**Background**

We integrate welding cells for makers of prefabricated steel building frames. Their frames lie on jigs beside a crane bay and are too long for a fixed robot. We need an arc welding robot that hangs upside down and travels along a raised track above the work. We build ten a year.

**Goals**

- Weld frames up to 12 m long and 4 m wide, torch pointing down, with seams 0.5 to 1.5 m above the floor.
- Six-axis arm: reach 3,101 mm from first axis to wrist centre, payload 20 kg at the flange, and 500 N there in an emergency stop.
- Travel at 1.5 m/s or more between seams.
- Bring the wire tip back to a taught point within 0.5 mm.
- Weld at 500 A with the arc lit 60% of the time.
- Keep two wire sizes on hand, 1.2 and 1.6 mm, in 250 kg drums 510 mm across and 800 mm high.

**Constraints**

- Supports stand on one side only. At floor level, 1 m stays free between them and the frames.
- If drive and control fail at full speed, the machine must still stop safely at either end.
- Tools fit an ISO 9409-1-50-7-M6 flange.
- Indoor hall with spatter, grinding dust and wash-down; the arm is sealed to IP65.
- Maintenance access follows EN ISO 14122, with 1,500 N on a ladder rung and 500 N on a handrail.
- The hall crane lifts 2.5 t.
- Supply is 400 V three-phase. The controller and its drives stand in a separate cabinet, outside this job.
- The maker has a general machine and fabrication shop, with outside suppliers for forging, moulding, casting, extrusion, sheet and plate work, gears, heat treatment, printing, electronics and finishing.

**Design reasoning**

**1. What the frames ask of the arm's position**

With the flange pointing down, the wrist centre stands 563 mm above the seam (153 mm to the flange, 410 mm to the wire tip). For a seam at 0.5 m it is at 1,063 mm. I hang the base at 3,570 mm, which puts the shoulder at 2,995 mm. Link and forearm together reach 2,926 mm, so the arm covers 175 + √(2,926² − 1,932²) = 2,370 mm to each side; the frame needs 2,000. Hung 500 mm higher it would cover only 1,800.

The passage sets the other distance: 2,000 + 1,000 mm from the first axis, A1, to the columns. I use 3,108.

**2. Columns behind, boom in front**

- A floor track would take the passage, and a portal would put legs on the open side.
- Columns directly under the track, 840 mm deep, would push A1 to 3.4 m from the track's middle. The 550 kg arm would then load the track with 18 kN m.
- Columns set back, with sloping brackets, bring A1 to 2.26 m and the moment to 12 kN m. This wins.

Five columns carry a closed box girder, 840 × 380 mm, with 20 mm flanges and 12 mm webs. Twist matters more than bending. The box's torsion constant is about 2.0 × 10⁹ mm⁴; the same plates as an open section give about 5 × 10⁶. A whole girder would weigh about 5 t, so it comes in three bolted sections, the heaviest about 1.9 t.

The boom is a welded box 390 mm deep, held to the carriage by twelve M20 tie rods. Both wire drums ride on it, because drums on the floor would drag at least 7 m of liner along, half the travel. The source and torch cooler ride there too.

**3. Keeping the carriage on its rails**

The moving mass is about 3.1 t. Arm and boom together tip the carriage with about 20 kN m. Over 766 mm between roller lines that is a 26 kN couple, against 15 kN of weight per side, so the rear rail is pulled upward. Each corner therefore has rollers above, below and beside the rail, on eccentric collars that set the play.

A 22 N m motor and a 10:1 gearbox drive a 19-tooth, module 5 pinion: 22 × 10 × 0.9 / 0.0475 = 4.2 kN, rated at 3.5 kN. Top speed is 1.9 m/s. Toothed rails are 3,000 mm long because that holds 191 whole teeth; 1,500 mm would end in half a tooth.

At full speed the carriage brings ½ × 3,100 × 1.9² = 5.6 kJ. Two 3.4 kJ buffers at each end take 6.8 kJ.

**4. Joint torques, arm level and stretched**

Masses are estimates.

| Axis | Needed | Given |
|---|---|---|
| A1 | about 700 kg m² to turn | 2,100 N m, peak 5,000: about 7 rad/s² |
| A2 | 9.81 × (90×0.6 + 80×1.6 + 15×2.9 + 20×3.08) = 2,800 N m | 22 × 171 × 0.8 = 3,010, rated 3,000 |
| A3 | 9.81 × (80×0.3 + 15×1.6 + 20×1.79) = 820 N m | rated 950 |
| A4, A5 | 20 × 9.81 × 0.153 = 30 N m, plus the wrist's own weight | rated 76 and 82 |
| A6 | load off its axis | 25 N m: 20 kg at 127 mm |

A1 to A3 use cycloidal reducers with their own main bearings; the wrist uses strain wave units. A counterbalance would relieve A2, but it would need room beside the hanging column. I let the motor and its brake hold the load.

Link arm, column and base are ductile iron. The forearm castings are aluminium A356, because every 10 kg there costs A2 about 157 N m.

**5. Wrist motors behind the elbow**

Three 2.2 kg motors at the wrist, 1.86 m further forward, would add about 120 N m at A2. Behind the elbow they help to balance the forearm, and three nested shafts carry their turning forward. The 10 mm inner rod is 1.8 m long. Free over that length it would whirl near 370 rpm; it must run at 5,250. Bearings every 350 mm raise this to about 9,800 rpm.

**6. Cables that travel and twist**

An energy chain, fixed near mid-track, brings power, data, gas, air and welding return to the boom. The return current is 500 × √0.6 = 387 A, shared by two 120 mm² leads, so none goes through bearings or rails. The arm's harness runs through the hollow A1 and A3 reducers. It is clamped untwisted at mid-range; at A1, 185° over 320 mm is 578° a metre. The torch hose runs outside with slack loops, the first hung on a spring balancer.

**7. People beside the track**

The walkway floor lies at 2,700 mm, below the girder's top, so the handrail stands 1,111 mm above it. Its edge folds up into a 100 mm toe plate. A rung under 1,500 N sees 1,500 × 470 / 4 / 906 = 195 MPa, even with free ends. A post under 500 N sees about 94 MPa. Steel S235 yields at 235.

**8. Making ten a year**

- Steelwork and boom: S235, laser-cut plate and sawn tube, folded where an edge is needed, welded; the thick arm mount is flame cut. Boom pads and arm mount are faced to one plane after welding.
- Track beams, carriage, roller housings and arm bodies: sand cast, with draft, cores for closed hollows, and 3 mm on machined faces. No part justifies a die at this number.
- Rails and spur gears: 42CrMo4, induction hardened.
- Shafts, short spacers and tool flange: turned or ground C45. Long spacer tubes inside the shafts: sawn 6061. Round wrist pieces: turned 6061.
- Bought: motors with brakes and resolvers, reducers, bearings, rollers, mitre gears, belts, buffers, chain, safety switches, the ladder's lock and welding gear.

**9. Assembly and service**

1. Anchor the columns; lift, splice and bolt the girder sections.
2. Weld on walkway, railings and ladder; stand the guard on its sill, hook it over the seventh rung and screw on its lock.
3. Level the track beams on threaded feet, screw down the rails, then ream and dowel rail and beam together.
4. Lower the carriage, push in the roller housings from the sides, fit the drive.
5. Lower the boom and tighten the tie rods.
6. Build the arm on a bench, lay its harness, fill A2 and wrist with oil, master the axes.
7. Lift the arm under the boom, add chain and welding gear, fill A1 as it hangs.

The track drive lifts out through a hatch. With pulleys and coupling unclamped, the wrist draws out with its shafts.

**10. Check against the brief**

- 12 × 4 m frames: met for reach, with 13.8 m of travel and 2,370 mm to each side. Clearance to each frame, the brackets and the hanging torch cleaner is to be tested.
- Reach 3,101 mm: met (175 + 1,290 + 1,636).
- 20 kg payload: to be tested. The wire feeder and its beam, about 10 kg, add some 190 N m at A2 and use up the margin at full stretch: 3,000 of 3,000 N m, on estimated masses. Before release A2 needs a larger motor or a lighter forearm. The torch set itself weighs about 5 kg.
- 500 N in an emergency stop: to be tested. A2 sees about 3,900 N m against a peak of 6,000, but the brakes' holding torque is not settled; A2's must reach 3,900 / 171 = 23 N m at the motor.
- 1.5 m/s: met, 1.9.
- 0.5 mm: to be tested. The rack has 0.3 mm of backlash as drawn, and there are no encoders on the joints' outputs. The 0.2 mm left is 13 arc seconds at full reach, so the rack needs a preloaded pinion and A1 to A3 need output encoders, unless an error budget shows otherwise.
- 500 A at 60%: to be tested. Source and torch are rated at 500 A, but not yet for that duty; both must be ordered for it.
- Two drums on hand: met. Only the 1.6 mm drum has its liner fitted; another for the 1.2 mm wire, with feed rolls and contact tips, isn't in the model yet and must be added.
- One-sided supports, 1 m passage: met, 1,108 mm at the floor. The brackets start at 2.1 m; from 1.64 m, only the outer 0.5 m would have 2 m of headroom, and heads would meet them. At the column's face they are 400 mm deep. The moving mass (3.1 t, 1.5 m out) and 3.2 m of girder and track (2.3 t, 0.85 m out) make 9.81 × (3.1 × 1.5 + 2.3 × 0.85) = 65 kN m there. On a section modulus of 4.2 × 10⁶ mm³ that is about 15 MPa. As the carriage passes, a bracket sags by less than 0.3 mm.
- End stops: missed as drawn. The energy fits, on estimated masses: 5.6 kJ, plus 0.5 if the failed drive still pushes with 9.5 kN, of 6.8. But over 50 mm that is at least 112 kN, with the moving mass centred about 0.65 m to one side: 112 × 0.65 / 0.8 = 91 kN on a side roller, more than a 72 mm stud roller bears. The stretched arm pulls about 12 kN m at A1, whose peak is 5. The buffers need about three times the stroke; then rollers, arm and drums are to be tested. With the far buffers pressed in, the cooler's shelf clears the ladder gate by only about 15 mm. A hand on the gate could be crushed, and the shelf sweeps the walkway 0.3 m above its floor. From there the torch can also reach the ladder, under the girder. So a locked aluminium guard of 8 kg covers the ladder's lower seven rungs, too close to them for a grip from behind. It stands on a sill between the ladder's feet, and a hook over the seventh rung keeps it upright. Its key comes out of a key switch, supplied loose for the cabinet's stop circuit, only while that circuit is open. Track and arm then stand on their brakes, whose holding torque has to be settled first. Each climber takes a key of their own from the guard's lock, which frees the first key only when all are back and the guard stands in place.
- Tool flange and 400 V: met. The flange has seven M6 threads and a 6 mm pin on a 50 mm circle; source and drives take 400 V. A2's back EMF is 379 V at full speed, so its torque there must be worked out.
- IP65: to be tested.
- EN ISO 14122: railing height (1,111 mm, least 1,100), toe plates (100, least 100), width and rung spacing met. The floor is 615 mm wide, because the stringer opposite the toe plate overhangs it and leaves 600; a 600 mm floor would leave 585 and miss by 15 mm. The ladder's rungs are 300 mm apart, the most allowed, nine up to the floor: 9 × 300 = 2,700 mm. Floor and toe plate run on to the near end, where the end frame stands 216 mm above the floor. A cover there would lie only 891 mm below the handrail and be no standing place, and someone would still step on it.
- Rung and handrail loads: met for stress; deflection to be tested.
- 2.5 t crane: met, 1.9 t.

design.py (build123d, millimetres) builds the pieces and their assembly, and ends with product, the parts list, where each made piece names the folder of its shop programs. Its other words: bodies: what moves as one, the first standing still; joins: how the copies of a body hold; joints: a tree, each at 0 in the pose drawn; stops: copies that meet at the end of a range; couples: gears, screws, belts and cables; cables: drawn only; order: each copy with the way it comes from, and how far; show: about six seconds of the product at work; stands: false if it is held, hung or bolted down; mounted: what a wall, door or bench holds; yearly: how many are made in a year; spec: the ratings, loads, sizes and flows of such a product; drives: what moves each axis; tools: tool points with their payload; harnesses: wires and cables with their ends, holds and runs, cut to length; tolerances: datums, sizes and fits that matter, by piece. Part 1 of 7:

FILE: design.py
"""Seven-axis arc welding cell: a six-axis arm of 3,101 mm reach hangs under a boom that travels on a raised track."""

import functools
import math
from bisect import bisect
from collections import defaultdict, namedtuple
from contextlib import contextmanager
from itertools import accumulate

from build123d import *


# ---------------------------------------------------------------- standard sizes and kinds of feature

X, Y, Z = Vector(1, 0, 0), Vector(0, 1, 0), Vector(0, 0, 1)
PITCH = {3: 0.5, 4: 0.7, 5: 0.8, 6: 1, 8: 1.25, 10: 1.5, 12: 1.75, 16: 2, 20: 2.5, 24: 1.5, 25: 1.5, 36: 2}
CLEAR = {3: 3.4, 4: 4.5, 5: 5.5, 6: 6.6, 8: 9, 10: 11, 12: 13.5, 16: 17.5, 20: 22, 24: 26}
CAP_HEAD = {3: (5.5, 2.5), 4: (7, 3), 5: (8.5, 4), 6: (10, 5), 8: (13, 6), 10: (16, 8), 12: (18, 10), 16: (24, 14), 20: (30, 17)}  # ISO 4762: head, key
HEX_HEAD = {8: (13, 5.3, 6.8), 16: (24, 10, 14.8), 20: (30, 12.5, 18), 24: (36, 15, 12)}  # across flats, head, nut
RIVET_NUT_D, RIVET_NUT_LENGTH = 11, 17  # M8, flush head
LARGE_DOWEL, DOWEL, SMALL_DOWEL = (12, 40), (8, 20), (4, 12)
LEAD_IN = 0.5
LUG_T = 6  # the mounting feet of bought units
STOCK = 3  # on the machined faces of castings
DRAFT = 1.5
BACKLASH = 0.06  # of the module
FIXTURE_HOLE = 8  # heavy pieces are screwed to the machine's table through these

# A pocket is milled from top to bottom, both measured from its plane; shape is a diameter or (length, width, radius).
Pocket = namedtuple("Pocket", "name at shape top bottom cored lead", defaults=(0, 0))
# Holes go in from their plane; kind is drill, tap, ream or flat; top is how far metal may stand above the plane.
Holes = namedtuple("Holes", "name at points kind d depth top", defaults=(0,))
# A folded sheet: the corners of its middle line, its thickness, inner bend radius and length along the bends.
Fold = namedtuple("Fold", "corners t radius length")
# A turned piece: (diameter, up to z) steps from z = 0, outside and inside.
Turned = namedtuple("Turned", "outside inside", defaults=((),))
Gear = namedtuple("Gear", "module teeth width backlash root_r", defaults=(BACKLASH, 0))
Mitre = namedtuple("Mitre", "module teeth face hub front back bore")
# A timing pulley has one flange, next to its hub or at its far end; the two of a pair face each other, so the belt slides on.
Pulley = namedtuple("Pulley", "teeth bore hub hub_length flange_at_hub")
Circlip = namedtuple("Circlip", "seat groove t back lug hole")
Servo = namedtuple("Servo", "square length flange pilot circle screw shaft shaft_length key")
Reducer = namedtuple("Reducer", "output step flange seat flange_t pilot length circle count screw output_circle output_count output_screw bore input")


def facing(origin, normal, x=None):
    """The plane at origin that looks along normal."""
    return Plane(Vector(origin), x or (Y if abs(normal.X) > 0.9 else X), normal)


def polar(radius, angle):
    return radius * math.cos(math.radians(angle)), radius * math.sin(math.radians(angle))


def bolt_circle(d, count, start=None):
    return [polar(d / 2, (180 / count if start is None else start) + 360 * k / count) for k in range(count)]


def corners(a, b, x=0, y=0):
    return [(x + i * a, y + j * b) for i, j in ((1, 1), (-1, 1), (-1, -1), (1, -1))]


def mirrored(half):
    """An outline that is symmetric about its x axis, from its upper half."""
    return [*half, *((x, -y) for x, y in reversed(half))]


def slope(angle):
    return math.tan(math.radians(angle))


# ---------------------------------------------------------------- steelwork: x from the track's middle, y from its near end

TRACK_LENGTH = 15000

# Columns, from their front face
COLUMN_X, COLUMN_MIDDLE, COLUMN_SPANS = -850, 7430, (-6400, -3110, 0, 3110, 6400)
COLUMN_YS = [COLUMN_MIDDLE + span for span in COLUMN_SPANS]
COLUMN_D, COLUMN_W, COLUMN_T, FOOT_T = 840, 580, 20, 25
SIDE_T, SIDE_Y, SIDE_REACH = 12, 232, 180
KNEE_Z, HEAD_Z, BRACKET_ANGLE, BRACKET_REACH, BRACKET_FLANGE = 2120, 2520, 13, 1215, (1275, 15)  # people pass under the brackets
COLUMN_TABS, TAB_LENGTH = [130 + 460 * k for k in range(5)], 100
ANCHORS = [(-90 - 220 * k, side * 258) for k in range(4) for side in (1, -1)]

# Box girder in three sections
GIRDER_W, GIRDER_H, GIRDER_T, WEB_X, WEB_T = 840, 380, 20, 360, 12
GIRDER_Z = HEAD_Z + COLUMN_T
DECK_Z = GIRDER_Z + GIRDER_H
END_SECTION = 4830
MIDDLE_SECTION = TRACK_LENGTH - 2 * END_SECTION
SECTION_STARTS = (0, END_SECTION, END_SECTION + MIDDLE_SECTION)
HEAD_BOLTS, HEAD_W = corners(390, 320), 740
SPLICE_BOLTS = [(side * 392, z) for side in (1, -1) for z in (-120, 0, 120)]
DIAPHRAGMS = 3  # in each section

# Walkway, railings and ladder
WALKWAY_X, WALKWAY_SEAM, DECK_T, DECK_LENGTH = -1850, -1185, 4, 5000
FRAME_COUNT, FRAME_T, FRAME_WINDOWS = 13, 12, [(690, 1000), (1040, 1380)]
FRAME_YS = [FRAME_T + k * (TRACK_LENGTH - FRAME_T) / (FRAME_COUNT - 1) for k in range(FRAME_COUNT)]
TUBE, TUBE_WALL = 40, 3
# People walk on the outer deck and the ladder's landing. Both are let down into the frames, over 1,100 mm below the handrail's top,
# and are lined with toe plates (EN ISO 14122-3); the inner deck is the ledge for the chain and the junction box
FLOOR_Z, TOE_H, LANDING_T, LEDGE_W, FLOOR_PLAY = 2700, 100, 6, 60, 1
LANE_XS, LANDING_Y, FLOOR_DROP, OUTER_DECKS = (WALKWAY_X + TUBE, WALKWAY_SEAM), FRAME_YS[-2], DECK_Z - FLOOR_Z, 3
POST_Z, HANDRAIL_Z, KNEE_RAIL_Z, HANDRAIL_D, HANDRAIL_WALL, KNEE_RAIL_D = 2550, 3790, 3360, 42, 2.5, 16
PANEL_START, PANEL_PITCH, PANEL_POSTS, POST_PITCH, RAIL_OVERHANG = 50, 4950, 7, 792, 70
PANEL_RAIL = (PANEL_POSTS - 1) * POST_PITCH + 2 * RAIL_OVERHANG
NEAR_POSTS, NEAR_RAIL = (-1830, -1200, -500), (-2040, -470)
FAR_POSTS, FAR_RAIL = [(-1830, -1530), (-830, -500)], 420
CONDUIT_Y, CONDUIT_Z, CONDUIT_D, CONDUIT_SPAN, CONDUIT_RINGS = -85, 2720, 50, (-2600, -1100), (-2330, -2050)
LADDER_XS, LADDER_H, STILE, RUNG_D, RUNG_Z, RUNG_PITCH, RUNGS, STAY_ZS = (-1400, -900), 3830, (30, 60), 25, 287.5, 300, 9, (70, 890)  # the top rung is level with the floor
RUNG_LENGTH = LADDER_XS[1] - LADDER_XS[0] - STILE[0]
STAY_LENGTH, STAY_WALL = TRACK_LENGTH - COLUMN_YS[-1] - SIDE_Y, 5
LADDER_FOOT = (90, 130, 8)
STILE_LENGTH = LADDER_H - LADDER_FOOT[2]
# A sheet stands on a sill between the ladder's feet, covers the lower rungs and hooks over the seventh; the lock's bolt (place, diameter) goes through it
GUARD_SILL = (LADDER_XS[1] - LADDER_XS[0] - LADDER_FOOT[0], 60, LADDER_FOOT[2])
LADDER_GUARD, GUARD_RUNG = Fold([(14.5, -2079.5), (14.5, 15), (-14.5, 15), (-14.5, -10)], 3, 3, 460), 7
GUARD_AT = (sum(LADDER_XS) / 2 - LADDER_GUARD.length / 2, TRACK_LENGTH + STILE[1] / 2, RUNG_Z + (GUARD_RUNG - 1) * RUNG_PITCH)
LOCK_SEAT, LOCK_BOLT = facing((LADDER_XS[1], TRACK_LENGTH + STILE[1], 1350), Y), (-45, 12)
# The gate hangs close to the stiles, clear of the boom with the buffers pressed in. Its leaf ends short of the switch, and a strike plate reaches across
GATE_Z, GATE_OFFSET, GATE_TUBE, GATE_SCREWS = (HANDRAIL_Z + KNEE_RAIL_Z) / 2, 40, 25, [(0, 230), (0, -450)]
GATE_SHORT, GATE_SWITCH_RISE, GATE_STOP_RISE, STRIKE_GAP, STRIKE_T = 45, 90, 150, 4.5, 4
SWITCH, SWITCH_H, SWITCH_SCREWS = 40, 55, [(0, 30), (0, -30)]  # at the gate and at the track's ends
# The switches' cables are clipped along the deck's inner edge and up the ladder
SWITCH_CABLE_D, CLIP_X, CLIP_PITCH, CLIP_H, CLIP_STUD, LADDER_CLIP_ZS = 5, -450, 1000, 14, 4, (3020, 3450)

# Track
BEAM_LENGTHS = (1500, *[2000] * 6, 1500)
BEAM_Z, BEAM_H, BEAM_W, BEAM_INSIDE, BOSS_H = 3050, 205, 672, 560, 70
FOOT_X, FOOT_Y, PAD_D, PAD_T = 365, 125, 90, 25
LEVELLING_FOOT = Turned([(80, 93), (33, 99), (36, 165)], [(CLEAR[16], 165)])
FOOT_WASHER = (17, 45, 6)  # DIN 6340; the bolt draws the beam down on the foot's thread and locks it
RAIL_X, RAIL_W, RAIL_T, RAIL_LENGTH, RAIL_SCREW_X, RAIL_SCREW_PITCH = 275, 120, 30, 1500, 305, 250
RAIL_Z = BEAM_Z + BEAM_H
RAIL_DOWEL_PITCH = 500  # dowels set the rails' line and gauge and the rack's pitch across the joints
FISHPLATE, FISHPLATE_T, FISHPLATE_SCREWS, FISHPLATE_DOWELS = (340, 90, 8), 12, corners(110, 25), [(150, 25), (-150, -25)]
TRAY_SPAN, TRAY_RIB, CROSS_WALL, FOOT_RIB_Y = (42, 215), (85, 145), 40, 48  # the beams' end trays, from the end and from the middle
# A toothed rail is as long as two plain ones, so that it has a whole number of teeth and ends in a gap
TRACK_PINION, RACK_LENGTH, RAIL_TEETH = Gear(5, 19, 28, 0.03, 2.5), 2 * RAIL_LENGTH, 191
RACK_PITCH = RACK_LENGTH / RAIL_TEETH
PINION_X = -RAIL_X + TRACK_PINION.module * (TRACK_PINION.teeth / 2 - 1)
FELT_PINION, FELT_Z, LUBRICATOR_Y = Gear(TRACK_PINION.module, 14, 24), -151, 175  # greases the track pinion and, through it, the rack
FELT_Y = TRACK_PINION.module * (TRACK_PINION.teeth + FELT_PINION.teeth) / 2
LUBRICATOR_SCREWS = [(40, 0), (-40, 0)]
RAIL_GUARD, GUARD_SCREW_YS = Fold([(287, 1.5), (338, 1.5), (338, 110), (390, 110)], 3, 3, RAIL_LENGTH), (-440, 440)
# Two hydraulic buffers at each end take 6.8 kJ; the carriage brings 5.6 kJ at full speed, which makes 125 kN
STOP_Y, STOP_BLOCK, STOP_RECESS, STOP_SCREWS = 170, (290, 80, 110), 15, corners(118, 22)
BUFFER_XS, BUFFER_Z, BUFFER_D, BUFFER_FLANGE, BUFFER_SCREWS, BUFFER_TIP, BUFFER_STROKE = (50, -50), 60, 64, 16, corners(35, 35), 100, 50

# Carriage, from the middle of its underside
CARRIAGE_Y, CARRIAGE_Z, CARRIAGE_H, CARRIAGE_DECK, CARRIAGE_SIZE = 600, 3410, 160, 35, (830, 850, 40)
CARRIAGE_CELLS_X, CARRIAGE_CELLS_Y = [(-258, 256), (0, 220), (258, 256)], [(-288, 206), (0, 330), (288, 206)]  # middle, width
LUG, LUG_Y, LUG_DROP = (56, 110, 14), 228, 135
HOUSING_X, HOUSING_Y, HOUSING_T, HOUSING_LENGTH = 398, 305, 60, 270
HOUSING_END, HOUSING_BACK = HOUSING_LENGTH - 2, 2  # as cast: the wiper's and the rollers' pads stand proud
HOUSING_OUTLINE = [(0, 7), (HOUSING_END, 7), (HOUSING_END, -250), (164, -250), (152, -190), (34, -190), (0, -44)]
HOUSING_RECESS, HOUSING_WINDOW, NUT_POCKET = [(20, -26), (252, -26), (252, -134), (160, -134), (160, -76), (30, -76)], (92, 92, 14), (62, 74, 18)
ROLLER_GUARD_R, ROLLER_GUARD_T, ROLLER_GUARD_AT = 40, 14, (58, 14)  # the lobes in front of the rollers: from the rail's middle, and from the rollers' pads
ARM_T = 30
HOUSING_SCREWS = {45: 55, 130: 55, 245: ARM_T}  # along the housing: height of the seat
ROLLER_D, ROLLER_W, ROLLER_STUD, ROLLER_ALONG, SIDE_ROLLER_ALONG, NUT_RECESS = 72, 28, 24, 215, 95, 26
ROLLER_COLLAR, ROLLER_COLLAR_LENGTH, ROLLER_THROW = 28, 22, 1  # eccentric collars set the play on the rails and the backlash in the rack
RAIL_MIDDLE = RAIL_Z + RAIL_T / 2 - CARRIAGE_Z
WIPER_T, WIPER_SCREWS = 12, [(27, 18), (27, -18)]
GEARBOX_D, GEARBOX_SCREWS, GEARBOX_FLANGE, GEARBOX_TOP = 140, bolt_circle(176, 4, 0), 20, 70
GEARBOX_SHAFT = Servo(0, 0, 0, 0, 0, 0, 40, 63, 12)
TIE_BOLTS, TIE_ROD = corners(355, 120) + corners(280, 235) + corners(190, 330), 450

# Boom, from the middle of the carriage's top
BOOM_PAD_D, BOOM_PAD_T = 66, 5  # the pads and the arm mount stand proud, and are faced to one plane after welding
BOOM_Z = CARRIAGE_Z + CARRIAGE_H + BOOM_PAD_T
BOOM_H, BOOM_BOTTOM_T, BOOM_TOP_T, BOOM_WALL_T, BOOM_WEB_T = 390, 20, 10, 8, 6
BOOM_INSIDE = BOOM_H - BOOM_BOTTOM_T - BOOM_TOP_T
BOOM_PLAN = [(-1305, 450), (1900, 450), (2492, 262), (2572, 180)]
BOOM_MARGIN = 15
BOOM_SIDE = Fold([(-1290, 434), (1897, 434), (2482, 248), (2556, 172)], BOOM_WALL_T, 12, BOOM_INSIDE)
BOOM_ROOT, BOOM_HALF = BOOM_SIDE.corners[0][0], BOOM_SIDE.corners[0][1] - BOOM_WALL_T / 2
BOOM_END, BOOM_END_W, BOOM_END_HOLES = 2553, 338, [(-102, 120), (0, 56), (102, 120)]
BOOM_WEB_Y, BOOM_WEB_END, BOOM_TABS = 183, 2440, [840 + 492 * k for k in (-3, 0, 1, 2, 3)]
STIFFENER_X, STIFFENER = 85, (20, 8)
BOOM_DIAPHRAGMS, BOOM_SILL = (-640, 480, 1100, 1700), 160
CABLE_SLOT, BOOM_CLAMPS = (950, 320), [(1300, 350), (1850, 350), (2380, 270)]
HATCH, HATCH_T, HATCH_OPENING, HATCH_SCREWS = (212, 300, 50), 3, (204, 250, 40), corners(70, 138)  # the track drive lifts out here
ARM_X, MOUNT_RISE = 2258, 40
MOUNT_T = BOOM_PAD_T + BOOM_BOTTOM_T + MOUNT_RISE
DRUM_X, DRUM_Y, DRUM_D, DRUM_H, HOOD_H, HOOD_TOP = -100, 776, 510, 800, 290, 160
TRAY_W, TRAY_END, TRAY_T, GUSSET_X, GUSSET_REACH = 620, 1070, 10, 285, 560
DRUM_RIM, CLEAT, CLEAT_ANGLES, CLEAT_SCREWS = (5, 15), (36, 60, 25), (90, 210, 330), [(0, 17), (0, -17)]  # the cleats hook over the drum's rim
SOURCE_X, SOURCE_Y, SOURCE_SIZE, SOURCE_SCREWS = -1115, -70, (300, 560, 420), corners(163, 130, 0, 30)
SOURCE_STAND = Fold([(-140, 0), (-140, 257), (200, 257), (200, 0)], 6, 8, 356)
HANGER_X, HANGER_Y, HANGER, HANGER_WALL, HANGER_LENGTH = 555, 0, 120, 5, 1215
CLEANER_Z, CLEANER_SCREWS = -915, corners(35, 202)
CATCH_TRAY = Fold([(-48, 70), (-48, 0), (48, 0), (48, 70)], 3, 3, 100)
SHELF_CHEEK = [(-1150, 0), (-1150, -580), (-1800, -580), (-1800, -446), (-1340, -446), (-1340, -50), (-1410, -50), (-1410, 0)]
SHELF_Y, SHELF_T, SHELF = 440, 6, (470, 940, 6)
SHELF_X = SHELF_CHEEK[4][0] - SHELF[0] / 2 - 5
COOLER_X, COOLER_Y, COOLER_SIZE, COOLER_SCREWS = -1500, 170, (230, 500, 280), corners(128, 180)  # on the shelf
REEL_AT, REEL_SCREWS = (1410, 250), corners(50, 50)

# Energy chain
CHAIN_X, CHAIN_W, CHAIN_H, CHAIN_RADIUS, CHAIN_LOOP_Y, CHAIN_FIXED_Y, CHAIN_MOVING_Y = -940, 300, 64, 255, 270, 7300, 450
CHAIN_TROUGH = Fold([(-170, 120), (-170, 1.5), (170, 1.5), (170, 120)], 3, 3, 2500)
TROUGH_START, TROUGH_GAP = 20, 430  # the cables leave the chain's fixed end through the gap
TROUGH_ENDS = [TROUGH_START + k * CHAIN_TROUGH.length + TROUGH_GAP * (k > 3) for k in range(1, 6)]
CHAIN_GLIDE = Fold([(-160, 0), (-160, CHAIN_H - 3), (160, CHAIN_H - 3), (160, 0)], 3, 3, CHAIN_TROUGH.length)
CHAIN_Z = DECK_Z + CHAIN_TROUGH.t
DRIVER_DROP = BOOM_Z - CHAIN_Z - 2 * CHAIN_RADIUS
CHAIN_DRIVER = Fold([(0, DRIVER_DROP), (0, 3), (70, 3)], 6, 8, CHAIN_W)
CHAIN_END, CHAIN_SCREWS = (15, 70), [(side * 138, 45) for side in (1, -1)]
CHAIN_CABLES = {"arm": (100, 26), "data": (72, 6), "track": (52, 15), "resolver": (32, 7), "earth": (16, 8), "bus": (0, 7), "air": (-16, 10), "gas": (-32, 8),
                "mains": (-52, 17), "work": (-78, 21), "second work": (-106, 21)}  # x, diameter
JUNCTION_AT, JUNCTION_SIZE, JUNCTION_SCREWS = (-620, 6760), (200, 500, 510), corners(70, 270)
EARTH_Y, BOOM_EARTH_SEAT = -460, facing((CHAIN_X + CHAIN_CABLES["earth"][0], 300, 0), -Z)  # earth studs on the deck, from the junction box, and under the boom

# ---------------------------------------------------------------- arm: z from the base's face toward the elbow, x forward

SHOULDER_X, SHOULDER_Z = 175, 575
LINK_LENGTH = 1290
FOREARM_OFFSET, FOREARM_LENGTH = 50, 1635
FLANGE_DISTANCE = 153
# Interference of keyed or thin hubs, of plain hubs, of seats over 60 mm, and of ball bearings; hubs go on warm
PRESS, TIGHT, SHRINK, BEARING_FIT = 0.02, 0.035, 0.08, 0.012
JOURNAL = 0.005  # a k5 journal

# Servo motors with brake and resolver
LARGE_SERVO = Servo(145, 255, 14, 110, 165, 10, 28, 58, 8)
MEDIUM_SERVO = Servo(100, 175, 10, 80, 115, 8, 19, 40, 6)
SMALL_SERVO = Servo(70, 125, 8, 50, 80, 5, 11, 32, 4)
# Reducers with their own main bearings and lip seals
A1_REDUCER = Reducer(205, 7, 295, 57, 30, 245, 125, 270, 18, 12, 170, 12, 12, 64, 84)
A2_REDUCER = A1_REDUCER._replace(bore=0)
A3_REDUCER = Reducer(125, 5, 190, 38, 18, 158, 125, 174, 16, 8, 100, 10, 10, 40, 56)
A4_REDUCER = Reducer(100, 3, 138, 45, 10, 113, 57, 125, 12, 5, 68, 12, 6, 38.2, 38)
A5_REDUCER = Reducer(66, 3, 108, 20, 8, 84, 31, 96, 8, 4, 50, 12, 4, 30.2, 30)
A6_REDUCER = Reducer(58, 3, 88, 21, 8, 68, 35, 78, 8, 4, 46, 8, 4, 0, 24)
O_RING_CORD = 2
BEARINGS = {"6205": (25, 52, 15), "6700": (10, 15, 4), "F6700": (10, 15, 4), "6804": (20, 32, 7), "6806": (30, 42, 7), "6900": (10, 22, 6), "ET2520": (20, 25, 4)}
BEARING_FLANGE, RING_PROUD = 0.8, 0.4  # F6700: its flange, and how far its inner ring stands out
SMALL_CIRCLIP, BORE_CIRCLIP = Circlip(10, 9.6, 1, 1.8, 3.3, 1.5), Circlip(22, 23, 1, 2.5, 4.2, 2)  # DIN 471 and 472
SNAP_RING = Circlip(42, 43.2, 1.5, 2.3, 0, 0)  # SB 42: it has no lugs, and so clears a thin bearing's inner ring
# Mastering: at A1, A2 and A3 a pin goes through a lug into a post or boss; at A4, A5 and A6 a two-pin gauge bridges the joint
GAUGE_PIN, WRIST_GAUGE_PIN, GAUGE_RADIUS, A3_GAUGE_RADIUS, GAUGE_LUG = 8, 6, 180, 118, 32

# Base
BASE_FOOT, BASE_FOOT_T, BASE_FOOT_R = 440, 32, 70
BASE_TOP, BASE_CEILING = 205, 177
BASE_CONE = [(186, 30), (160, 70), (142, 130), (131, BASE_TOP + 4 + STOCK)]  # radius, z
BASE_WALL = 18
TRUNK_X, TRUNK_W, TRUNK_H, TRUNK_WINDOW = -265, 220, 190, (150, 110, 20)
TRUNK_Z = 105
BASE_BOLTS, BASE_DOWELS = corners(190, 140) + corners(140, 190), [(0, 190), (0, -190)]
TRUNK_FACE = facing((TRUNK_X, 0, TRUNK_Z), -X)
TRUNK_BOLTS = corners(92, 45)
BASE_CLAMP_SEAT, BASE_CLAMP_H = facing((-215, 0, TRUNK_Z - TRUNK_WINDOW[1] / 2), Z), 28
A1_GAUGE_SEAT = facing((-GAUGE_RADIUS, 0, TRUNK_H - 1), Z)
BASE_EARTH_SEAT = facing((TRUNK_X, 92, TRUNK_Z), -X)
BOX_W, BOX_H, BOX_DEPTH, BOX_WALL, BOX_FLOOR, BOX_Z = 340, 216, 130, 12, 8, 130
BOX_PLATE_T, BOX_SPLIT, BOX_BRIDGE = 4, 20, 20
BOX_RIM = facing((TRUNK_X - BOX_DEPTH, 0, BOX_Z), -X)
BOARD_COVER_SCREWS = corners(70, BOX_H / 2 - 6, -70)
SOCKET_PLATE_SCREWS = corners(50, BOX_H / 2 - 6, 90)
BOARD_W, BOARD_H, BOARD_T, BOARD_Y, STANDOFF = 140, 166, 1.6, -72, 8
BOARD_HOLES = [(side * (BOARD_W / 2 - 6), row * (BOARD_H / 2 - 6)) for side in (1, -1) for row in (1, 0, -1)]
RESOLVER_PLUGS, DATA_PLUG = [(44, 24 * (k - 2.5)) for k in range(6)], (0, 76)
DATA_NETS = ["+24V", "GND", "A", "B"]
MOTOR_SOCKET, MOTOR_SOCKET_CUT = (70, 10), (36, 82)
MOTOR_SOCKET_SCREWS = corners(16, 51.5)  # heavy-duty connector, size 16 B
DATA_SOCKET = (125, 65)

# Rotating column
RING_D, RING_TOP = 344, 390
A1_FACE = facing((0, 0, BASE_TOP), -Z)
A1_SEAT = A1_FACE.offset(-A1_REDUCER.seat)
A1_PINION, A1_IDLER, A1_WHEEL = Gear(2.5, 24, 26), Gear(2.5, 58, 24), Gear(2.5, 72, 24)  # A2 has the same pinion and wheel
IDLER_X = -A1_IDLER.module * (A1_WHEEL.teeth + A1_IDLER.teeth) / 2
A1_MOTOR_X = IDLER_X - A1_IDLER.module * (A1_PINION.teeth + A1_IDLER.teeth) / 2
GEAR_ROOM = (332, 378)
A1_GEAR_Z = 343
NOSE_TOP = 405
A1_MOTOR_FACE = facing((A1_MOTOR_X, 0, NOSE_TOP), Z)
A2_FACE = facing((SHOULDER_X, -130, SHOULDER_Z), -Y)
A2_SEAT = A2_FACE.offset(-A2_REDUCER.seat)
A2_CENTRES, A2_MOTOR_WAY = A1_WHEEL.module * (A1_WHEEL.teeth + A1_PINION.teeth) / 2, (-X).rotate(Axis.Y, 37.5)
A2_GEAR_Y = A2_FACE.origin.Y + A1_GEAR_Z - BASE_TOP
A2_MOTOR_FACE = facing(Vector(SHOULDER_X, A2_GEAR_Y + NOSE_TOP - A1_GEAR_Z, SHOULDER_Z) + A2_MOTOR_WAY * A2_CENTRES, Y)
TUNNEL_X, TUNNEL_Z, TUNNEL, TUNNEL_COVER = -25, 469, (92, 76, 18), (128, 110, 14)
TUNNEL_FACES = [facing((TUNNEL_X, A2_SEAT.origin.Y, TUNNEL_Z), -Y), facing((TUNNEL_X, 102, TUNNEL_Z), Y)]
TUNNEL_SCREWS, TUNNEL_GLAND, TUNNEL_COVER_T = corners(55, 46), (0, 0), 3
A1_LUG_Z, COLUMN_BOSSES, COLUMN_BOSS_Y = 281, [(70, 322), (-70, 322)], 176
# The nose: a casing round the idler, a narrow ridge over the pinion with a boss on each side, and the motor's plate
CASING, CASING_Z, RIDGE, RIDGE_Z, PINION_BORE = (106, 93, 72), 316, (50, 46, 120), 292, 72
NOSE_PLATE, NOSE_PLATE_Z, NOSE_BOSS, NOSE_BOSS_Y = [(-344, 0), *mirrored([(-342, 76), (-170, 84)])], 388, (-240, 360), 74
# The upright: a bent back, the round cheek with its wide bevel, and the block under the A2 motor
UPRIGHT, UPRIGHT_YS = [(-122, 366), (110, 366), (160, 746), (-12, 746), (-108, 528)], (-70, 52)
CHEEK_LEVELS, CHEEK_TAIL = {-68: 173, 0: 178, 18: 177, 54: 140}, (100, 180, -126)  # y: radius; its tail to the ring: smaller by, centres, angle
MOTOR_BLOCK, MOTOR_BLOCK_Z, MOTOR_BLOCK_Y, A2_ROOM_Y = (170, 372, 14), 554, 66, 38
COLUMN_POCKETS = [([(-20, 396), (130, 396), (130, 440), (-20, 440)], 50), ([(-94, 490), (32, 490), (32, 665), (62, 722), (0, 722)], 36)]  # (x, z) outline, up to y

# Link arm, from the A2 axis. Rows: place along the body, its two limits across, its two limits along y, fullness, parting
LINK_PARTING = -195
LINK_ROWS = [(-150, -150, 150, -230, -133, 5, LINK_PARTING), (60, -141, 141, -242, -133, 5, LINK_PARTING), (200, -112, 112, -274, -130, 5, LINK_PARTING),
             (450, -100, 100, -286, -130, 5, LINK_PARTING), (800, -92, 92, -282, -138, 5, LINK_PARTING), (1100, -84, 84, -262, -150, 5, LINK_PARTING),
             (1230, -91, 91, -242, -153, 5, LINK_PARTING), (LINK_LENGTH + 95, -95, 95, -232, -153, 5, LINK_PARTING)]
LINK_WALL = 13
A3_Y = -150
A2_BOWL, A2_BOWL_Y, A3_BOWL, A3_BOWL_Y = (118, 50, 140), -158, (78, 38, 80), -172  # teardrops that point along the arm
LINK_CORE_HOLES, LINK_CORE_HOLE = [(270, -275), (1110, -254)], (54, 84, 26)  # along, face y
LINK_BOSSES, LINK_BOSS_Y = corners(55, 55, 0, 660), -292
LINK_CABLE_Y = -208
HOSE_D, HOSE_CLAMP_H, HOSE_CLAMP_SEAT = 36, 30, facing((0, -132, 660), Y, Z)

# Arm housing, from the A3 axis. Rows: x, the two limits along z, half width at the crease, the bevels at those limits
REAR_X, NECK_X, WRIST_X = -165, 600, 1200
CREASE_Z, FLANK_LEANS, ROOF_LEAN, FACET_RADIUS, SEAM = 70, (2.5, 7), 2, 14, (-114, 172, 132, 28, 30)
HOUSING_ROWS = [(REAR_X - STOCK - 2, *SEAM), (-80, -108, 170, 129, 30, 30), (12, -83, 163, 119, 48, 30), (72, -46, 152, 95, 32, 28),
                (530, -40, 140, 90, 30, 28), (NECK_X - 24, -32, 132, 82, 26, 24), (NECK_X + STOCK, -31, 131, 81, 26, 24)]
HOUSING_WALL, HOUSING_RIM = 8, 16
A3_FACE = facing((0, A3_Y, 0), -Y)
A3_SEAT = A3_FACE.offset(-A3_REDUCER.seat)
BULKHEAD = (-96, -84)
PLATE_X, PLATE_T, PLATE_SCREWS, PLATE_DOWELS = -125, 10, [(-75, 29), (75, 29), (-60, 130), (60, 130)], [(-84, 129), (84, 129)]  # motor plate
A3_MOTOR_X, A3_MOTOR_AT, A3_SHIM = -107, (-50, -37), 1  # piloted in the bulkhead; the shim is chosen to set the hypoid mesh
CABLE_WAY, PLATE_GLAND = (0, 120), 25
HAND_HOLE, HAND_HOLE_AT = (92, 94, 24), (56, -37)  # through the bulkhead, to the elbow's cable clamp
SERVICE_HOLE, SERVICE_SEAT = 44, facing((-120, -124, 66), -Y)  # a key reaches the shaft pulleys' clamp screws here
ELBOW_CLAMP_SEAT = facing((0, 26, -72), Z, Y)
LANTERN_LENGTH, LANTERN_TOP, LANTERN_FOOT = 80, 48, 32
LANTERN_SCREWS, LANTERN_DOWELS = corners(16, 34, 0, -6), [(0, 30), (0, -40)]
# The A4 and A5 motors sit on slides, whose slots slacken and tension the belts
BELT_PITCH, BELT_W, BELT_BACK, REAR_BELT_ANGLE, REAR_CENTRES, BELT_TAKE_UP = 3, 9, 1.2, 16, {"A4": 77.62, "A5": 78}, 2
SLIDE_T, SLIDE_SCREWS = 8, corners(44, 15)
A4_PULLEYS, A5_PULLEYS = (Pulley(48, 30, 50, 10, True), Pulley(32, 11, 22, 6, True)), (Pulley(40, 20, 35, 10, False), Pulley(40, 11, 22, 6, True))  # shaft, motor
A4_PULLEY_X, A5_PULLEY_X, COUPLING_X = -99, -142, -163
COVER_LENGTH, COVER_WALL, COVER_FLANGE, COVER_RECESS = 224, 5, 10, (28, 16, 3.5)
COVER_ROWS = [(STOCK, *SEAM), (-120, -107, 160, 125, 32, 30), (-212, -92, 118, 113, 46, 28), (-COVER_LENGTH - STOCK, -80, 102, 101, 40, 20)]
COVER_SIDES = [*((Y * side, [(side * y, z) for y, z in ((118, -58), (120, 0), (123, 58), (118, 116))]) for side in (1, -1)),
               (-Z, [(-60, -103), (0, -105), (60, -103)]), (Z, [(0, 163)])]  # the way that the screws' recesses open, and the screws
COVER_SCREWS = [point for _, points in COVER_SIDES for point in points]
FEEDER_PADS, FEEDER_PAD_Z = (-130, 50), 190
FEEDER_BEAM_SCREWS = [(x, y) for x in FEEDER_PADS for y in (-20, 20)]
EXTENSION_ROWS = [(-STOCK, -80, 80, -80, 80, 3.2, 0), (120, -76, 76, -76, 76, 3, 0), (400, -66, 66, -66, 66, 2.6, 0), (WRIST_X - NECK_X + STOCK, -62, 62, -62, 62, 2.1, 0)]
NECK_SCREWS, NECK_DOWELS = corners(40, 60) + corners(60, 40), [(0, 58), (0, -58)]
WRIST_SCREWS = corners(29, 44) + corners(44, 29)
EXTENSION_FLANGE, WRIST_SPIGOT, WRIST_RECESS = 15, 86, 4.5
FRONT_BEARING_SETBACK = 4  # from the recess's floor; a snap ring keeps the A4 shaft's front bearing in its seat

# Wrist, from the crossing of A4, A5 and A6
WRIST_D = 124
A4_FACE = facing((-296, 0, 0), -X)
A4_SEAT = A4_FACE.offset(-A4_REDUCER.seat)
A5_FACE = facing((0, -70, 0), -Y)
A5_SEAT = A5_FACE.offset(-A5_REDUCER.seat)
A6_FACE = facing((141, 0, 0), X)
A6_SEAT = A6_FACE.offset(-A6_REDUCER.seat)
QUILL_SEAT, QUILL_SCREWS = facing((-229, 0, 0), -X), bolt_circle(64, 4)
CAP_FACE, CAP_SCREWS = facing((0, 44, 0), Y), bolt_circle(74, 4)
BARREL_D, BARREL_END = 122, -67
NECK_ROWS = [(-251 - STOCK, -70, 70, -70, 70, 2, 0), (-234, -69, 69, -69, 69, 2, 0), (-205, -60, 60, -60, 60, 2, 0),
             (-150, -50, 50, -51, 51, 2.1, 0), (-85, -33, 33, -40, 42, 2.6, 0), (-25, -36, 36, -38, 44, 3, 0)]
BELT_CENTRES = 82.5
SWING_FACE = facing((0, -84, 0), -Y)
SWING_NOSE_ROWS = [(63, -80, 44, -35, 35, 2.8, 0), (95, -80, 47, -47, 47, 2.8, 0), (120 + STOCK, -58, 47, -47, 47, 2.2, 0)]
BELT_COVER_SCREWS = [(-8, 48), (-8, -48), (88, 29), (88, -29)]
BELT_COVER_DEPTH, BELT_COVER_GRIP = 29, 12
CROSS_PULLEY, SECOND_PULLEY = Pulley(28, 10, 25, 10, True), Pulley(28, 10, 25, 10, False)
TENSIONER_AT, TENSIONER_D, TENSIONER_THROW = (44, 14.3), 22, 2  # an eccentric roller on the belt's back
TENSIONER_SCREW = (TENSIONER_AT[0] + TENSIONER_THROW, TENSIONER_AT[1])
LARGE_SPACER, SMALL_SPACER = Turned([(23.5, 3)], [(20.05, 3)]), Turned([(13, 5)], [(10.05, 5)])  # lead the gears' thrust into the inner rings
WRIST_SEAL, SECOND_BEARINGS = (10, 22, 4), (-57, -13)  # the bearings' places from the belt side
LARGE_MITRE, SMALL_MITRE = Mitre(1.5, 28, 7, 30, 17.5, 38, 20), Mitre(1.25, 20, 4.5, 16, 10.5, 22, 10)
TOOL_PIN, *TOOL_SCREWS = bolt_circle(50, 8, 0)  # ISO 9409-1-50-7-M6


# ---------------------------------------------------------------- features that many pieces use


def shape_of(size):
    """A circle of that diameter, or a rectangle (length, width, corner radius)."""
    with BuildSketch() as sketch:
        if not isinstance(size, tuple):
            Circle(size / 2)
        elif len(size) > 2:
            RectangleRounded(*size)
        else:
            Rectangle(*size)
    return sketch.sketch


def outline(points, radius=0):
    with BuildSketch() as sketch:
        area = sum(a[0] * b[1] - a[1] * b[0] for a, b in zip(points, [*points[1:], points[0]]))
        Polygon(*(points if area > 0 else points[::-1]), align=None)
        if radius:
            fillet(sketch.vertices(), radius)
    return sketch.sketch


def egg(large, small, centres):
    """Two circles on the x axis and the tangents between them."""
    angle = math.degrees(math.acos((large - small) / centres))
    (x0, y0), (x1, y1) = polar(large, angle), polar(small, angle)
    with BuildSketch() as sketch:
        with BuildLine():
            ThreePointArc((x0, y0), (-large, 0), (x0, -y0))
            Line((x0, -y0), (centres + x1, -y1))
            ThreePointArc((centres + x1, -y1), (centres + small, 0), (centres + x1, y1))
            Line((centres + x1, y1), (x0, y0))
        make_face()
    return sketch.sketch


def pad(size, z0, z1, at=Plane.XY, points=((0, 0),), mode=Mode.ADD):
    """Extrudes a circle, rectangle or sketch from z0 to z1 at each point of a plane."""
    sketch = size if isinstance(size, (Sketch, Face)) else shape_of(size)
    extrude([face for x, y in points for face in (at * Pos(x, y, z0) * sketch).faces()], z1 - z0, at.z_dir, mode=mode)


def cut(size, z0, z1, at=Plane.XY, points=((0, 0),)):
    pad(size, z0, z1, at, points, mode=Mode.SUBTRACT)


def drafted(size, z0, z1, at=Plane.XY, points=((0, 0),), angle=DRAFT, edge=0, mode=Mode.ADD):
    """A boss that has its size at z0 and narrows toward z1, where its edge is rounded."""
    less = abs(z1 - z0) * slope(angle)
    with BuildPart() as boss:
        if isinstance(size, tuple):
            loft([Pos(0, 0, z0) * shape_of(size), Pos(0, 0, z1) * shape_of((size[0] - 2 * less, size[1] - 2 * less, size[2] - less))], ruled=True)
        else:
            spun([(0, z0), (size / 2, z0), (size / 2 - less, z1), (0, z1)])
        if edge:
            fillet(boss.edges().group_by(Axis.Z)[-1 if z1 > z0 else 0], edge)
    add([at * Pos(x, y) * boss.part for x, y in points], mode=mode)


def tapered(sketch, z0, z1, at=Plane.XY, angle=DRAFT, edge=0, mode=Mode.ADD):
    """The same for any outline."""
    with BuildPart() as boss:
        extrude(sketch.face(), abs(z1 - z0), Z, taper=angle)
        if edge:
            fillet(boss.edges().group_by(Axis.Z)[-1], edge)
    add(at * Pos(0, 0, z0) * (boss.part if z1 > z0 else boss.part.mirror(Plane.XY)), mode=mode)


def spun(profile, at=Plane.XY, points=((0, 0),), radius=0, mode=Mode.ADD):
    """Revolves (r, z) points about the plane's normal, at each point; radius rounds the corners off the axis."""
    with BuildPart() as one:
        with BuildSketch(Plane.XZ) as half:
            add(outline(profile))
            if radius:
                fillet([v for v in half.vertices() if v.X > 0], radius)
        revolve(axis=Axis.Z)
    add([at * Pos(x, y) * one.part for x, y in points], mode=mode)


def drill_of(holes):
    """Diameter and depth of the drill that opens these holes."""
    if holes.kind == "tap":
        return round(holes.d - PITCH[holes.d], 1), holes.depth + 2 * PITCH[holes.d]
    return (holes.d - 0.15, holes.depth + 1) if holes.kind == "ream" else (holes.d, holes.depth)


def machine(features, drill_angle=140):
    """Cuts pockets and holes as the tools leave them."""
    for f in features:
        if isinstance(f, Holes):
            d, depth = drill_of(f)
            wall = [(f.d / 2, -f.depth), (d / 2, -f.depth), (d / 2, -depth)] if f.kind == "tap" else [(f.d / 2, -depth)]
            point = 0 if f.kind in ("flat", "ream") or d > 25 else d / 2 / slope(drill_angle / 2)
            spun([(0, f.top), (f.d / 2, f.top), *wall, (0, -depth - point)], f.at, f.points, mode=Mode.SUBTRACT)
        elif f.lead:
            r = f.shape / 2
            spun([(0, f.top), (r + f.lead, f.top), (r, f.top - f.lead), (r, f.bottom), (0, f.bottom)], f.at, mode=Mode.SUBTRACT)
        else:
            cut(f.shape, f.bottom, f.top, f.at)


def centring(d):
    """The bore for a reducer's pilot; large ones are milled to H9."""
    return d + 0.07 * (d > 200)


def o_ring_recess(name, at, pilot):
    return Pocket(f"{name} O-ring recess", at, pilot + 2.6 * O_RING_CORD, 0, -0.8 * O_RING_CORD, pilot)


def reducer_seat(name, reducer, at, depth, face, top=STOCK + 3, sealed=True, cored=0):
    """Face, pilot bore, O-ring recess and tapped bolt circle for a reducer's case."""
    recess = [o_ring_recess(name, at, reducer.pilot)] if sealed else []
    return [Pocket(f"{name} face", at, face, top, 0, reducer.pilot - 16),
            Pocket(f"{name} pilot bore", at, centring(reducer.pilot), 0, -depth, cored or reducer.pilot - 2 * STOCK, 0 if sealed else LEAD_IN), *recess,
            Holes(f"{name} case screws", at, bolt_circle(reducer.circle, reducer.count), "tap", reducer.screw, 2 * reducer.screw + 1.5)]


def output_seat(name, reducer, at, rim, pilot, cored=0):
    """The recess that centres a piece on a reducer's output; at looks toward the reducer."""
    return [Pocket(f"{name} rim", at, rim, pilot + STOCK + 3, pilot, cored), Pocket(f"{name} centring recess", at, centring(reducer.output), pilot, 0, cored, LEAD_IN)]


def motor_seat(name, servo, at, depth, cored=0):
    return [Pocket(f"{name} pilot bore", at, servo.pilot, 0, -depth, cored), o_ring_recess(name, at, servo.pilot),
            Holes(f"{name} screws", at, bolt_circle(servo.circle, 4), "tap", servo.screw, 2 * servo.screw)]


def grown(size, by):
    """A rounded rectangle or a circle, larger by so much all round."""
    return (size[0] + 2 * by, size[1] + 2 * by, size[2] + by) if isinstance(size, tuple) else size + 2 * by


def flipped(plane):
    return Plane(plane.origin, plane.x_dir, -plane.z_dir)


def from_both_sides(middle, points, depth):
    """Long fixture holes, which meet on the middle plane."""
    return [Holes("fixture", at.offset(depth), [(x, way * y) for x, y in points], "drill", FIXTURE_HOLE, depth + 1) for way, at in ((1, middle), (-1, flipped(middle)))]


def contour(steps, inside=False):
    """The (r, z) points of a turned face, with a lead-in chamfer on every outer corner and a taper up to a tighter fit."""
    way, points, start = (-1 if inside else 1), [], 0
    for k, (d, end) in enumerate(steps):
        before, after = (way * (d - steps[i][0]) / 2 if 0 <= i < len(steps) else d for i in (k - 1, k + 1))
        first, last = (min(LEAD_IN, max(rise, 0) / 2) if d else 0 for rise in (before, after))
        entry = [(d / 2, start + 4 * LEAD_IN)] if 0 < before <= PRESS else [(d / 2 - way * first, start)] * (first > 0) + [(d / 2, start + first)]
        points += entry + [(d / 2, end - last)] + [(d / 2 - way * last, end)] * (last > 0)
        start = end
    return points


def turned(steps):
    inside = contour(steps.inside, True) if steps.inside else [(0, 0), (0, steps.outside[-1][1])]
    while len(inside) > 2 and inside[-3][0] == 0:
        del inside[-2]
    spun(contour(steps.outside) + inside[::-1])


def folded(fold):
    """A sheet folded along z."""
    with BuildSketch() as strip:
        with BuildLine():
            FilletPolyline(*fold.corners, radius=fold.radius + fold.t / 2)
        trace(line_width=fold.t)
    pad(strip.sketch, 0, fold.length)


def box_tube(w, h, wall, length):
    pad((w, h, 2 * wall), 0, length)
    cut((w - 2 * wall, h - 2 * wall, wall), 0, length)


def tooth_flank(module, teeth, backlash=BACKLASH):
    """Radius and half angle of a 20 degree involute tooth at its root, the flank's foot, its middle and the tip."""
    pitch = module * teeth / 2
    base, root, tip = pitch * math.cos(math.radians(20)), pitch - 1.25 * module, pitch + module
    involute = lambda r: math.tan(math.acos(min(base / r, 1))) - math.acos(min(base / r, 1))
    foot = max(base, root + 0.2 * module)
    return [(r, math.degrees((math.pi / 2 - backlash) / teeth + involute(pitch) - involute(r))) for r in (root, foot, (2 * foot + tip) / 3, tip)]


def cut_teeth(gear, z=0):
    """Cuts the gaps of a spur gear, with a tooth on +x."""
    step = 180 / gear.teeth
    root, foot, middle, tip = (polar(r, step - half) for r, half in tooth_flank(gear.module, gear.teeth, gear.backlash))
    with BuildSketch() as gap:
        with BuildLine():
            Line(root, foot)
            ThreePointArc(foot, middle, tip)
            Line(tip, (tip[0] + gear.module, tip[1]))
            mirror(about=Plane.XZ)
            Line(root, (root[0], -root[1]))
            Line((tip[0] + gear.module, tip[1]), (tip[0] + gear.module, -tip[1]))
        make_face()
        if gear.root_r:
            fillet(gap.vertices().group_by(Axis.X)[0], gear.root_r)
    extrude([Pos(0, 0, z) * Rot(0, 0, (2 * k + 1) * step) * gap.face() for k in range(gear.teeth)], gear.width, Z, mode=Mode.SUBTRACT)


def over_teeth(gear):
    return gear.module * (gear.teeth + 2)


def keyway(servo):
    """Width of the DIN 6885 keyway in a hub on this motor's shaft, and how far it reaches from the axis."""
    return servo.key, servo.shaft / 2 + 0.4 * servo.key


def cut_keyway(servo, z0, z1):
    width, reach = keyway(servo)
    cut((reach, width), z0, z1, points=[(reach / 2, 0)])


# ---------------------------------------------------------------- flowing bodies


def section(x, y0, y1, z0, z1, n, mid, lean_in):
    """The outline across X at x: y0 to y1 wide at height mid, z0 to z1 high; n is 2 for an ellipse, 6 for nearly square."""
    y, half, edges = (y0 + y1) / 2, (y1 - y0) / 2, []
    for high, power in zip((z1 - mid, z0 - mid), n):
        lean = min(lean_in * abs(high), 0.6 * half)
        turns = [k * math.pi / 400 for k in range(401)]
        rise = [abs(math.sin(t)) ** (2 / power) if 0 < k < 400 else 0 for k, t in enumerate(turns)]
        fine = [Vector(x, y + (half - lean * r) * math.copysign(abs(math.cos(t)) ** (2 / power), math.cos(t)), mid + high * r) for t, r in zip(turns, rise)]
        run = [0, *accumulate((b - a).length for a, b in zip(fine, fine[1:]))]
        spots = [(bisect(run, s := run[-1] * k / 12) - 1, s) for k in range(1, 12)]
        points = [fine[0], *(fine[i] + (fine[i + 1] - fine[i]) * ((s - run[i]) / (run[i + 1] - run[i])) for i, s in spots), fine[-1]]
        ways = [Vector(0, -lean, way * high).normalized() * (run[-1] / 12) for way in (1, -1)]
        edges.append(Edge.make_spline(points, ways, parameters=list(range(13)), scale=False))
    return Wire(edges)

def closing_rows(row, depth, how):
    """Rows that close an end over depth: a barrel about "z", or "flat" with an edge of that radius."""
    x, y0, y1, z0, z1, n, mid = row
    y, rows = (y0 + y1) / 2, []
    for f in (0.12, 0.2, 0.3, 0.4, 0.5, 0.6, 0.7, 0.8, 0.87, 0.93, 0.97, 0.99, 1):
        fy, fz, edge = (1, 1, abs(depth) * (1 - f)) if how == "flat" else (f, 1 - (1 - f) ** 4 * 1.3, 0)
        rows.append((x + depth * (1 - math.sqrt(1 - f * f)), y + (y0 - y) * fy + edge, y + (y1 - y) * fy - edge, mid + (z0 - mid) * fz + edge, mid + (z1 - mid) * fz - edge, n, mid))
    return rows


def even_rows(rows):
    """Rows at even steps, on curves that pass through the given ones without overshoot."""
    flat = [(*r[:5], *(r[5] if isinstance(r[5], tuple) else (r[5], r[5])), r[6]) for r in rows]
    steps = [math.hypot(b[0] - a[0], max(abs(v - u) for u, v in zip(a[1:5], b[1:5]))) for a, b in zip(flat, flat[1:])]
    rates = [[(v - u) / h for u, v in zip(a, b)] for a, b, h in zip(flat, flat[1:], steps)]
    slopes = [rates[0], *([2 * p * q / (p + q) if p * q > 0 else 0 for p, q in zip(a, b)] for a, b in zip(rates, rates[1:])), rates[-1]]
    out, count = [], min(max(round(sum(steps) / 20), 20), 72)
    for i in range(count):
        s, k = i * sum(steps) / (count - 1), 0
        while k < len(steps) - 1 and s > steps[k]:
            s, k = s - steps[k], k + 1
        t, h = s / steps[k], steps[k]
        r = [(1 + 2 * t) * (1 - t) ** 2 * a + t * (1 - t) ** 2 * h * p + t * t * (3 - 2 * t) * b + t * t * (t - 1) * h * q
             for a, b, p, q in zip(flat[k], flat[k + 1], slopes[k], slopes[k + 1])]
        out.append((*r[:5], (r[5], r[6]), r[7]))
    return out


def flowing(rows, at, start=None, end=None, draft=DRAFT):
    """A smooth solid along the plane's x through rows; start and end, as (depth, how), close its ends."""
    first = closing_rows(rows[0], *start) if start else rows[:1]
    last = closing_rows(rows[-1], -end[0], end[1])[::-1] if end else rows[-1:]
    rows = even_rows(first + rows[1:-1] + last)
    near = [(rows[max(k - 1, 0)], rows[min(k + 1, len(rows) - 1)]) for k in range(len(rows))]
    steep = [min(math.hypot(1, max(abs(b[1] - a[1]), abs(b[2] - a[2])) / (b[0] - a[0])), 4) for a, b in near]
    sections = [at * Face(section(*r, slope(draft) * s)) for r, s in zip(rows, steep)]
    run = len(sections) if len(sections) < 30 else math.ceil(len(sections) / round(len(sections) / 15))
    with BuildPart() as body:
        for k in range(0, len(sections) - 1, run):
            loft(sections[k:k + run + 1])
    return body.part


def eased(solid, *faces):
    """Gives flat faces draft both ways from the parting; each is a plane on the parting whose x is the pull."""
    with BuildPart() as part:
        add(solid)
        for face in faces:
            cut(outline([(0, 0), *mirrored([(-200 * slope(1.1), 200), (9, 200)])]), -200, 200, Plane(face.origin, face.z_dir, face.y_dir))
    return part.part


def inset(rows, walls):
    """The rows of the room inside a body, from (place, wall) pairs."""
    rows, room = even_rows(rows), []
    for x, wall in walls:
        k = min(max(bisect([r[0] for r in rows], x), 1), len(rows) - 1)
        a, b = rows[k - 1], rows[k]
        t = min(max((x - a[0]) / (b[0] - a[0]), 0), 1)
        room.append((x, *(a[i] + (b[i] - a[i]) * t + (wall if i % 2 else -wall) for i in range(1, 5)), a[5], a[6]))
    return room


ALONG_Z, ALONG_X = Plane((0, 0, 0), Z, Y), Plane.XZ


def facet_section(row, wall):
    """Two flanks that lean in from a crease, two roofs with draft, and a rounded bevel at each corner; wall sets it in."""
    x, z0, z1, half, *bevels = row
    ends = []
    for z, way, bevel, lean in zip((z0 + wall, z1 - wall), (1, -1), bevels, FLANK_LEANS):
        bevel -= wall * (2 - math.sqrt(2))
        y = half - wall - abs(CREASE_Z - z - way * bevel) * slope(lean)
        ends.append([(0, z), (y - bevel, z + way * (y - bevel) * slope(ROOF_LEAN)), (y, z + way * bevel)])
    side = [*ends[0], (half - wall, CREASE_Z), *ends[1][::-1]]
    with BuildSketch() as sketch:
        Polygon(*side, *((-y, z) for y, z in side[-2:0:-1]), align=None)
        fillet([v for v in sketch.vertices() if abs(v.X) > 1 and abs(v.Y - CREASE_Z) > 1], FACET_RADIUS - wall / 2)
    return Plane.YZ.offset(x) * sketch.sketch


def faceted(rows, walls=None):
    """A solid of straight facets along x through rows, or the room inside it with these walls."""
    with BuildPart() as body:
        loft([facet_section(row, wall) for row, wall in zip(rows, walls or [0] * len(rows))], ruled=True)
    return body.part


# ---------------------------------------------------------------- columns and girder


def make_column_foot():
    with BuildPart() as part:
        pad((COLUMN_D, COLUMN_W), 0, FOOT_T, points=[(-COLUMN_D / 2, 0)])
        cut(CLEAR[24], 0, FOOT_T, points=ANCHORS)
    return part.part


def make_column_back():
    with BuildPart() as part:
        pad((COLUMN_W, HEAD_Z - FOOT_T), 0, COLUMN_T, points=[(0, (HEAD_Z + FOOT_T) / 2)])
    return part.part


def make_column_front():
    with BuildPart() as part:
        pad((COLUMN_W, KNEE_Z - FOOT_T), 0, COLUMN_T, points=[(0, (KNEE_Z + FOOT_T) / 2)])
        cut((COLUMN_T + 0.4, TAB_LENGTH + 0.4), 0, COLUMN_T, points=[(0, z) for z in COLUMN_TABS])
    return part.part


def make_column_web():
    """The rib behind the front plate, whose tabs show in it."""
    with BuildPart() as part:
        pad((200, KNEE_Z - FOOT_T), 0, COLUMN_T, points=[(-COLUMN_T - 100, (KNEE_Z + FOOT_T) / 2)])
        pad((COLUMN_T, TAB_LENGTH), 0, COLUMN_T, points=[(-COLUMN_T / 2, z) for z in COLUMN_TABS])
    return part.part


def on_slope(x):
    return x, KNEE_Z + x * slope(BRACKET_ANGLE)


def make_column_side():
    back = COLUMN_T - COLUMN_D
    with BuildPart() as part:
        pad(outline([(back, FOOT_T), (-COLUMN_T, FOOT_T), (-COLUMN_T, KNEE_Z), on_slope(0), on_slope(SIDE_REACH), (SIDE_REACH, HEAD_Z), (back, HEAD_Z)]), 0, SIDE_T)
    return part.part


def make_bracket_web():
    with BuildPart() as part:
        pad(outline([on_slope(SIDE_REACH), on_slope(BRACKET_REACH), (BRACKET_REACH, HEAD_Z), (SIDE_REACH, HEAD_Z)]), 0, SIDE_T)
    return part.part


def make_bracket_flange():
    length, thickness = BRACKET_FLANGE
    with BuildPart() as part:
        pad((length, COLUMN_W), 0, thickness, points=[(length / 2, 0)])
    return part.part


def make_bracket_tip():
    low = on_slope(BRACKET_REACH + SIDE_T)[1]
    with BuildPart() as part:
        pad((COLUMN_W, HEAD_Z - low), 0, SIDE_T, points=[(0, (HEAD_Z + low) / 2)])
    return part.part


def make_column_head():
    with BuildPart() as part:
        pad(outline(mirrored([(COLUMN_X - COLUMN_D, COLUMN_W / 2), (-GIRDER_W / 2 - 80, COLUMN_W / 2), (-GIRDER_W / 2 - 10, HEAD_W / 2), (GIRDER_W / 2 + 5, HEAD_W / 2)])), 0, COLUMN_T)
        cut(CLEAR[20], 0, COLUMN_T, points=HEAD_BOLTS)
    return part.part


def girder_flange(length, start=None):
    """A top flange, or the bottom flange of the section that begins at start, drilled for its columns."""
    with BuildPart() as part:
        pad((GIRDER_W, length - 2 * GIRDER_T), 0, GIRDER_T, points=[(0, length / 2)])
        if start is not None:
            cut(CLEAR[20], 0, GIRDER_T, points=[(x, column + y - start) for column in COLUMN_YS if 0 < column - start < length for x, y in HEAD_BOLTS])
    return part.part


def make_girder_end_top():
    return girder_flange(END_SECTION)


def make_girder_middle_top():
    return girder_flange(MIDDLE_SECTION)


def make_girder_near_bottom():
    return girder_flange(END_SECTION, SECTION_STARTS[0])


def make_girder_middle_bottom():
    return girder_flange(MIDDLE_SECTION, SECTION_STARTS[1])


def make_girder_far_bottom():
    return girder_flange(END_SECTION, SECTION_STARTS[2])


def plain_plate(length, width, thickness):
    with BuildPart() as part:
        pad((length, width), 0, thickness)
    return part.part


def make_girder_end_web():
    return plain_plate(END_SECTION - 2 * GIRDER_T, GIRDER_H - 2 * GIRDER_T, WEB_T)


def make_girder_middle_web():
    return plain_plate(MIDDLE_SECTION - 2 * GIRDER_T, GIRDER_H - 2 * GIRDER_T, WEB_T)


def make_girder_diaphragm():
    with BuildPart() as part:
        pad((2 * (WEB_X - WEB_T), GIRDER_H - 2 * GIRDER_T), 0, WEB_T)
        chamfer(part.edges().filter_by(Axis.Z), 20)
        cut((300, 160, 60), 0, WEB_T)
    return part.part


def make_girder_end_plate():
    return plain_plate(GIRDER_W, GIRDER_H, GIRDER_T)


def make_girder_splice_plate():
    with BuildPart() as part:
        pad((GIRDER_W, GIRDER_H), 0, GIRDER_T)
        cut(CLEAR[16], 0, GIRDER_T, points=SPLICE_BOLTS)
        cut(100, 0, GIRDER_T)  # vent
    return part.part


# ---------------------------------------------------------------- walkway, railings and ladder


def cross_frame(windows=(), notch=None):
    """The notch, (from x, to x, down to z), is open at the top."""
    width, height = -GIRDER_W / 2 - WALKWAY_X, GIRDER_H - DECK_T
    with BuildPart() as part:
        pad((width, height), 0, FRAME_T, points=[(width / 2, height / 2)])
        for x0, x1 in windows:
            cut((x1 - x0, height - 2 * TUBE - 20, 8), 0, FRAME_T, points=[((x0 + x1) / 2, height / 2)])
        if notch:
            x0, x1, z = notch
            cut((x1 - x0, 2 * (DECK_Z - z), 8), 0, FRAME_T, points=[((x0 + x1) / 2 - WALKWAY_X, GIRDER_H)])
        cut((TUBE + 2, TUBE), 0, FRAME_T, points=[(x - WALKWAY_X, z - GIRDER_Z) for x, z in STRINGERS])
    return part.part


def make_walkway_end_frame():
    """It has no windows beside the outer deck, and is the near end's toe plate there"""
    return cross_frame(FRAME_WINDOWS)


def make_walkway_frame():
    """The outer deck lies in its notch, and its tongue reaches between the girder's flanges to the web."""
    tongue = GIRDER_W / 2 - WEB_X
    with BuildPart() as part:
        add(cross_frame(notch=(*LANE_XS, FLOOR_Z - DECK_T)))
        pad((tongue, GIRDER_H - 4 * GIRDER_T), 0, FRAME_T, points=[(-WEB_X - tongue / 2 - WALKWAY_X, GIRDER_H / 2)])
    return part.part


def make_ladder_frame():
    """It is open between the ladder's stiles, and is the far end's toe plate beside them"""
    return cross_frame(notch=(LADDER_XS[0] + STILE[0] / 2, LADDER_XS[1] - STILE[0] / 2, FLOOR_Z))


STRINGERS = [(x, z) for z in (GIRDER_Z + TUBE / 2, DECK_Z - DECK_T - TUBE / 2) for x in (WALKWAY_X + TUBE / 2, WALKWAY_SEAM)]


def square_tube(length, features=(), wall=TUBE_WALL):
    with BuildPart() as part:
        box_tube(TUBE, TUBE, wall, length)
        machine(features)
    return part.part


def round_bar(d, length, wall=0):
    with BuildPart() as part:
        pad(d, 0, length)
        if wall:
            cut(d - 2 * wall, 0, length)
    return part.part


def make_stringer():
    return square_tube(DECK_LENGTH)


SHORT_STRINGER = LANDING_Y - 2 * DECK_LENGTH


def make_short_stringer():
    return square_tube(SHORT_STRINGER)
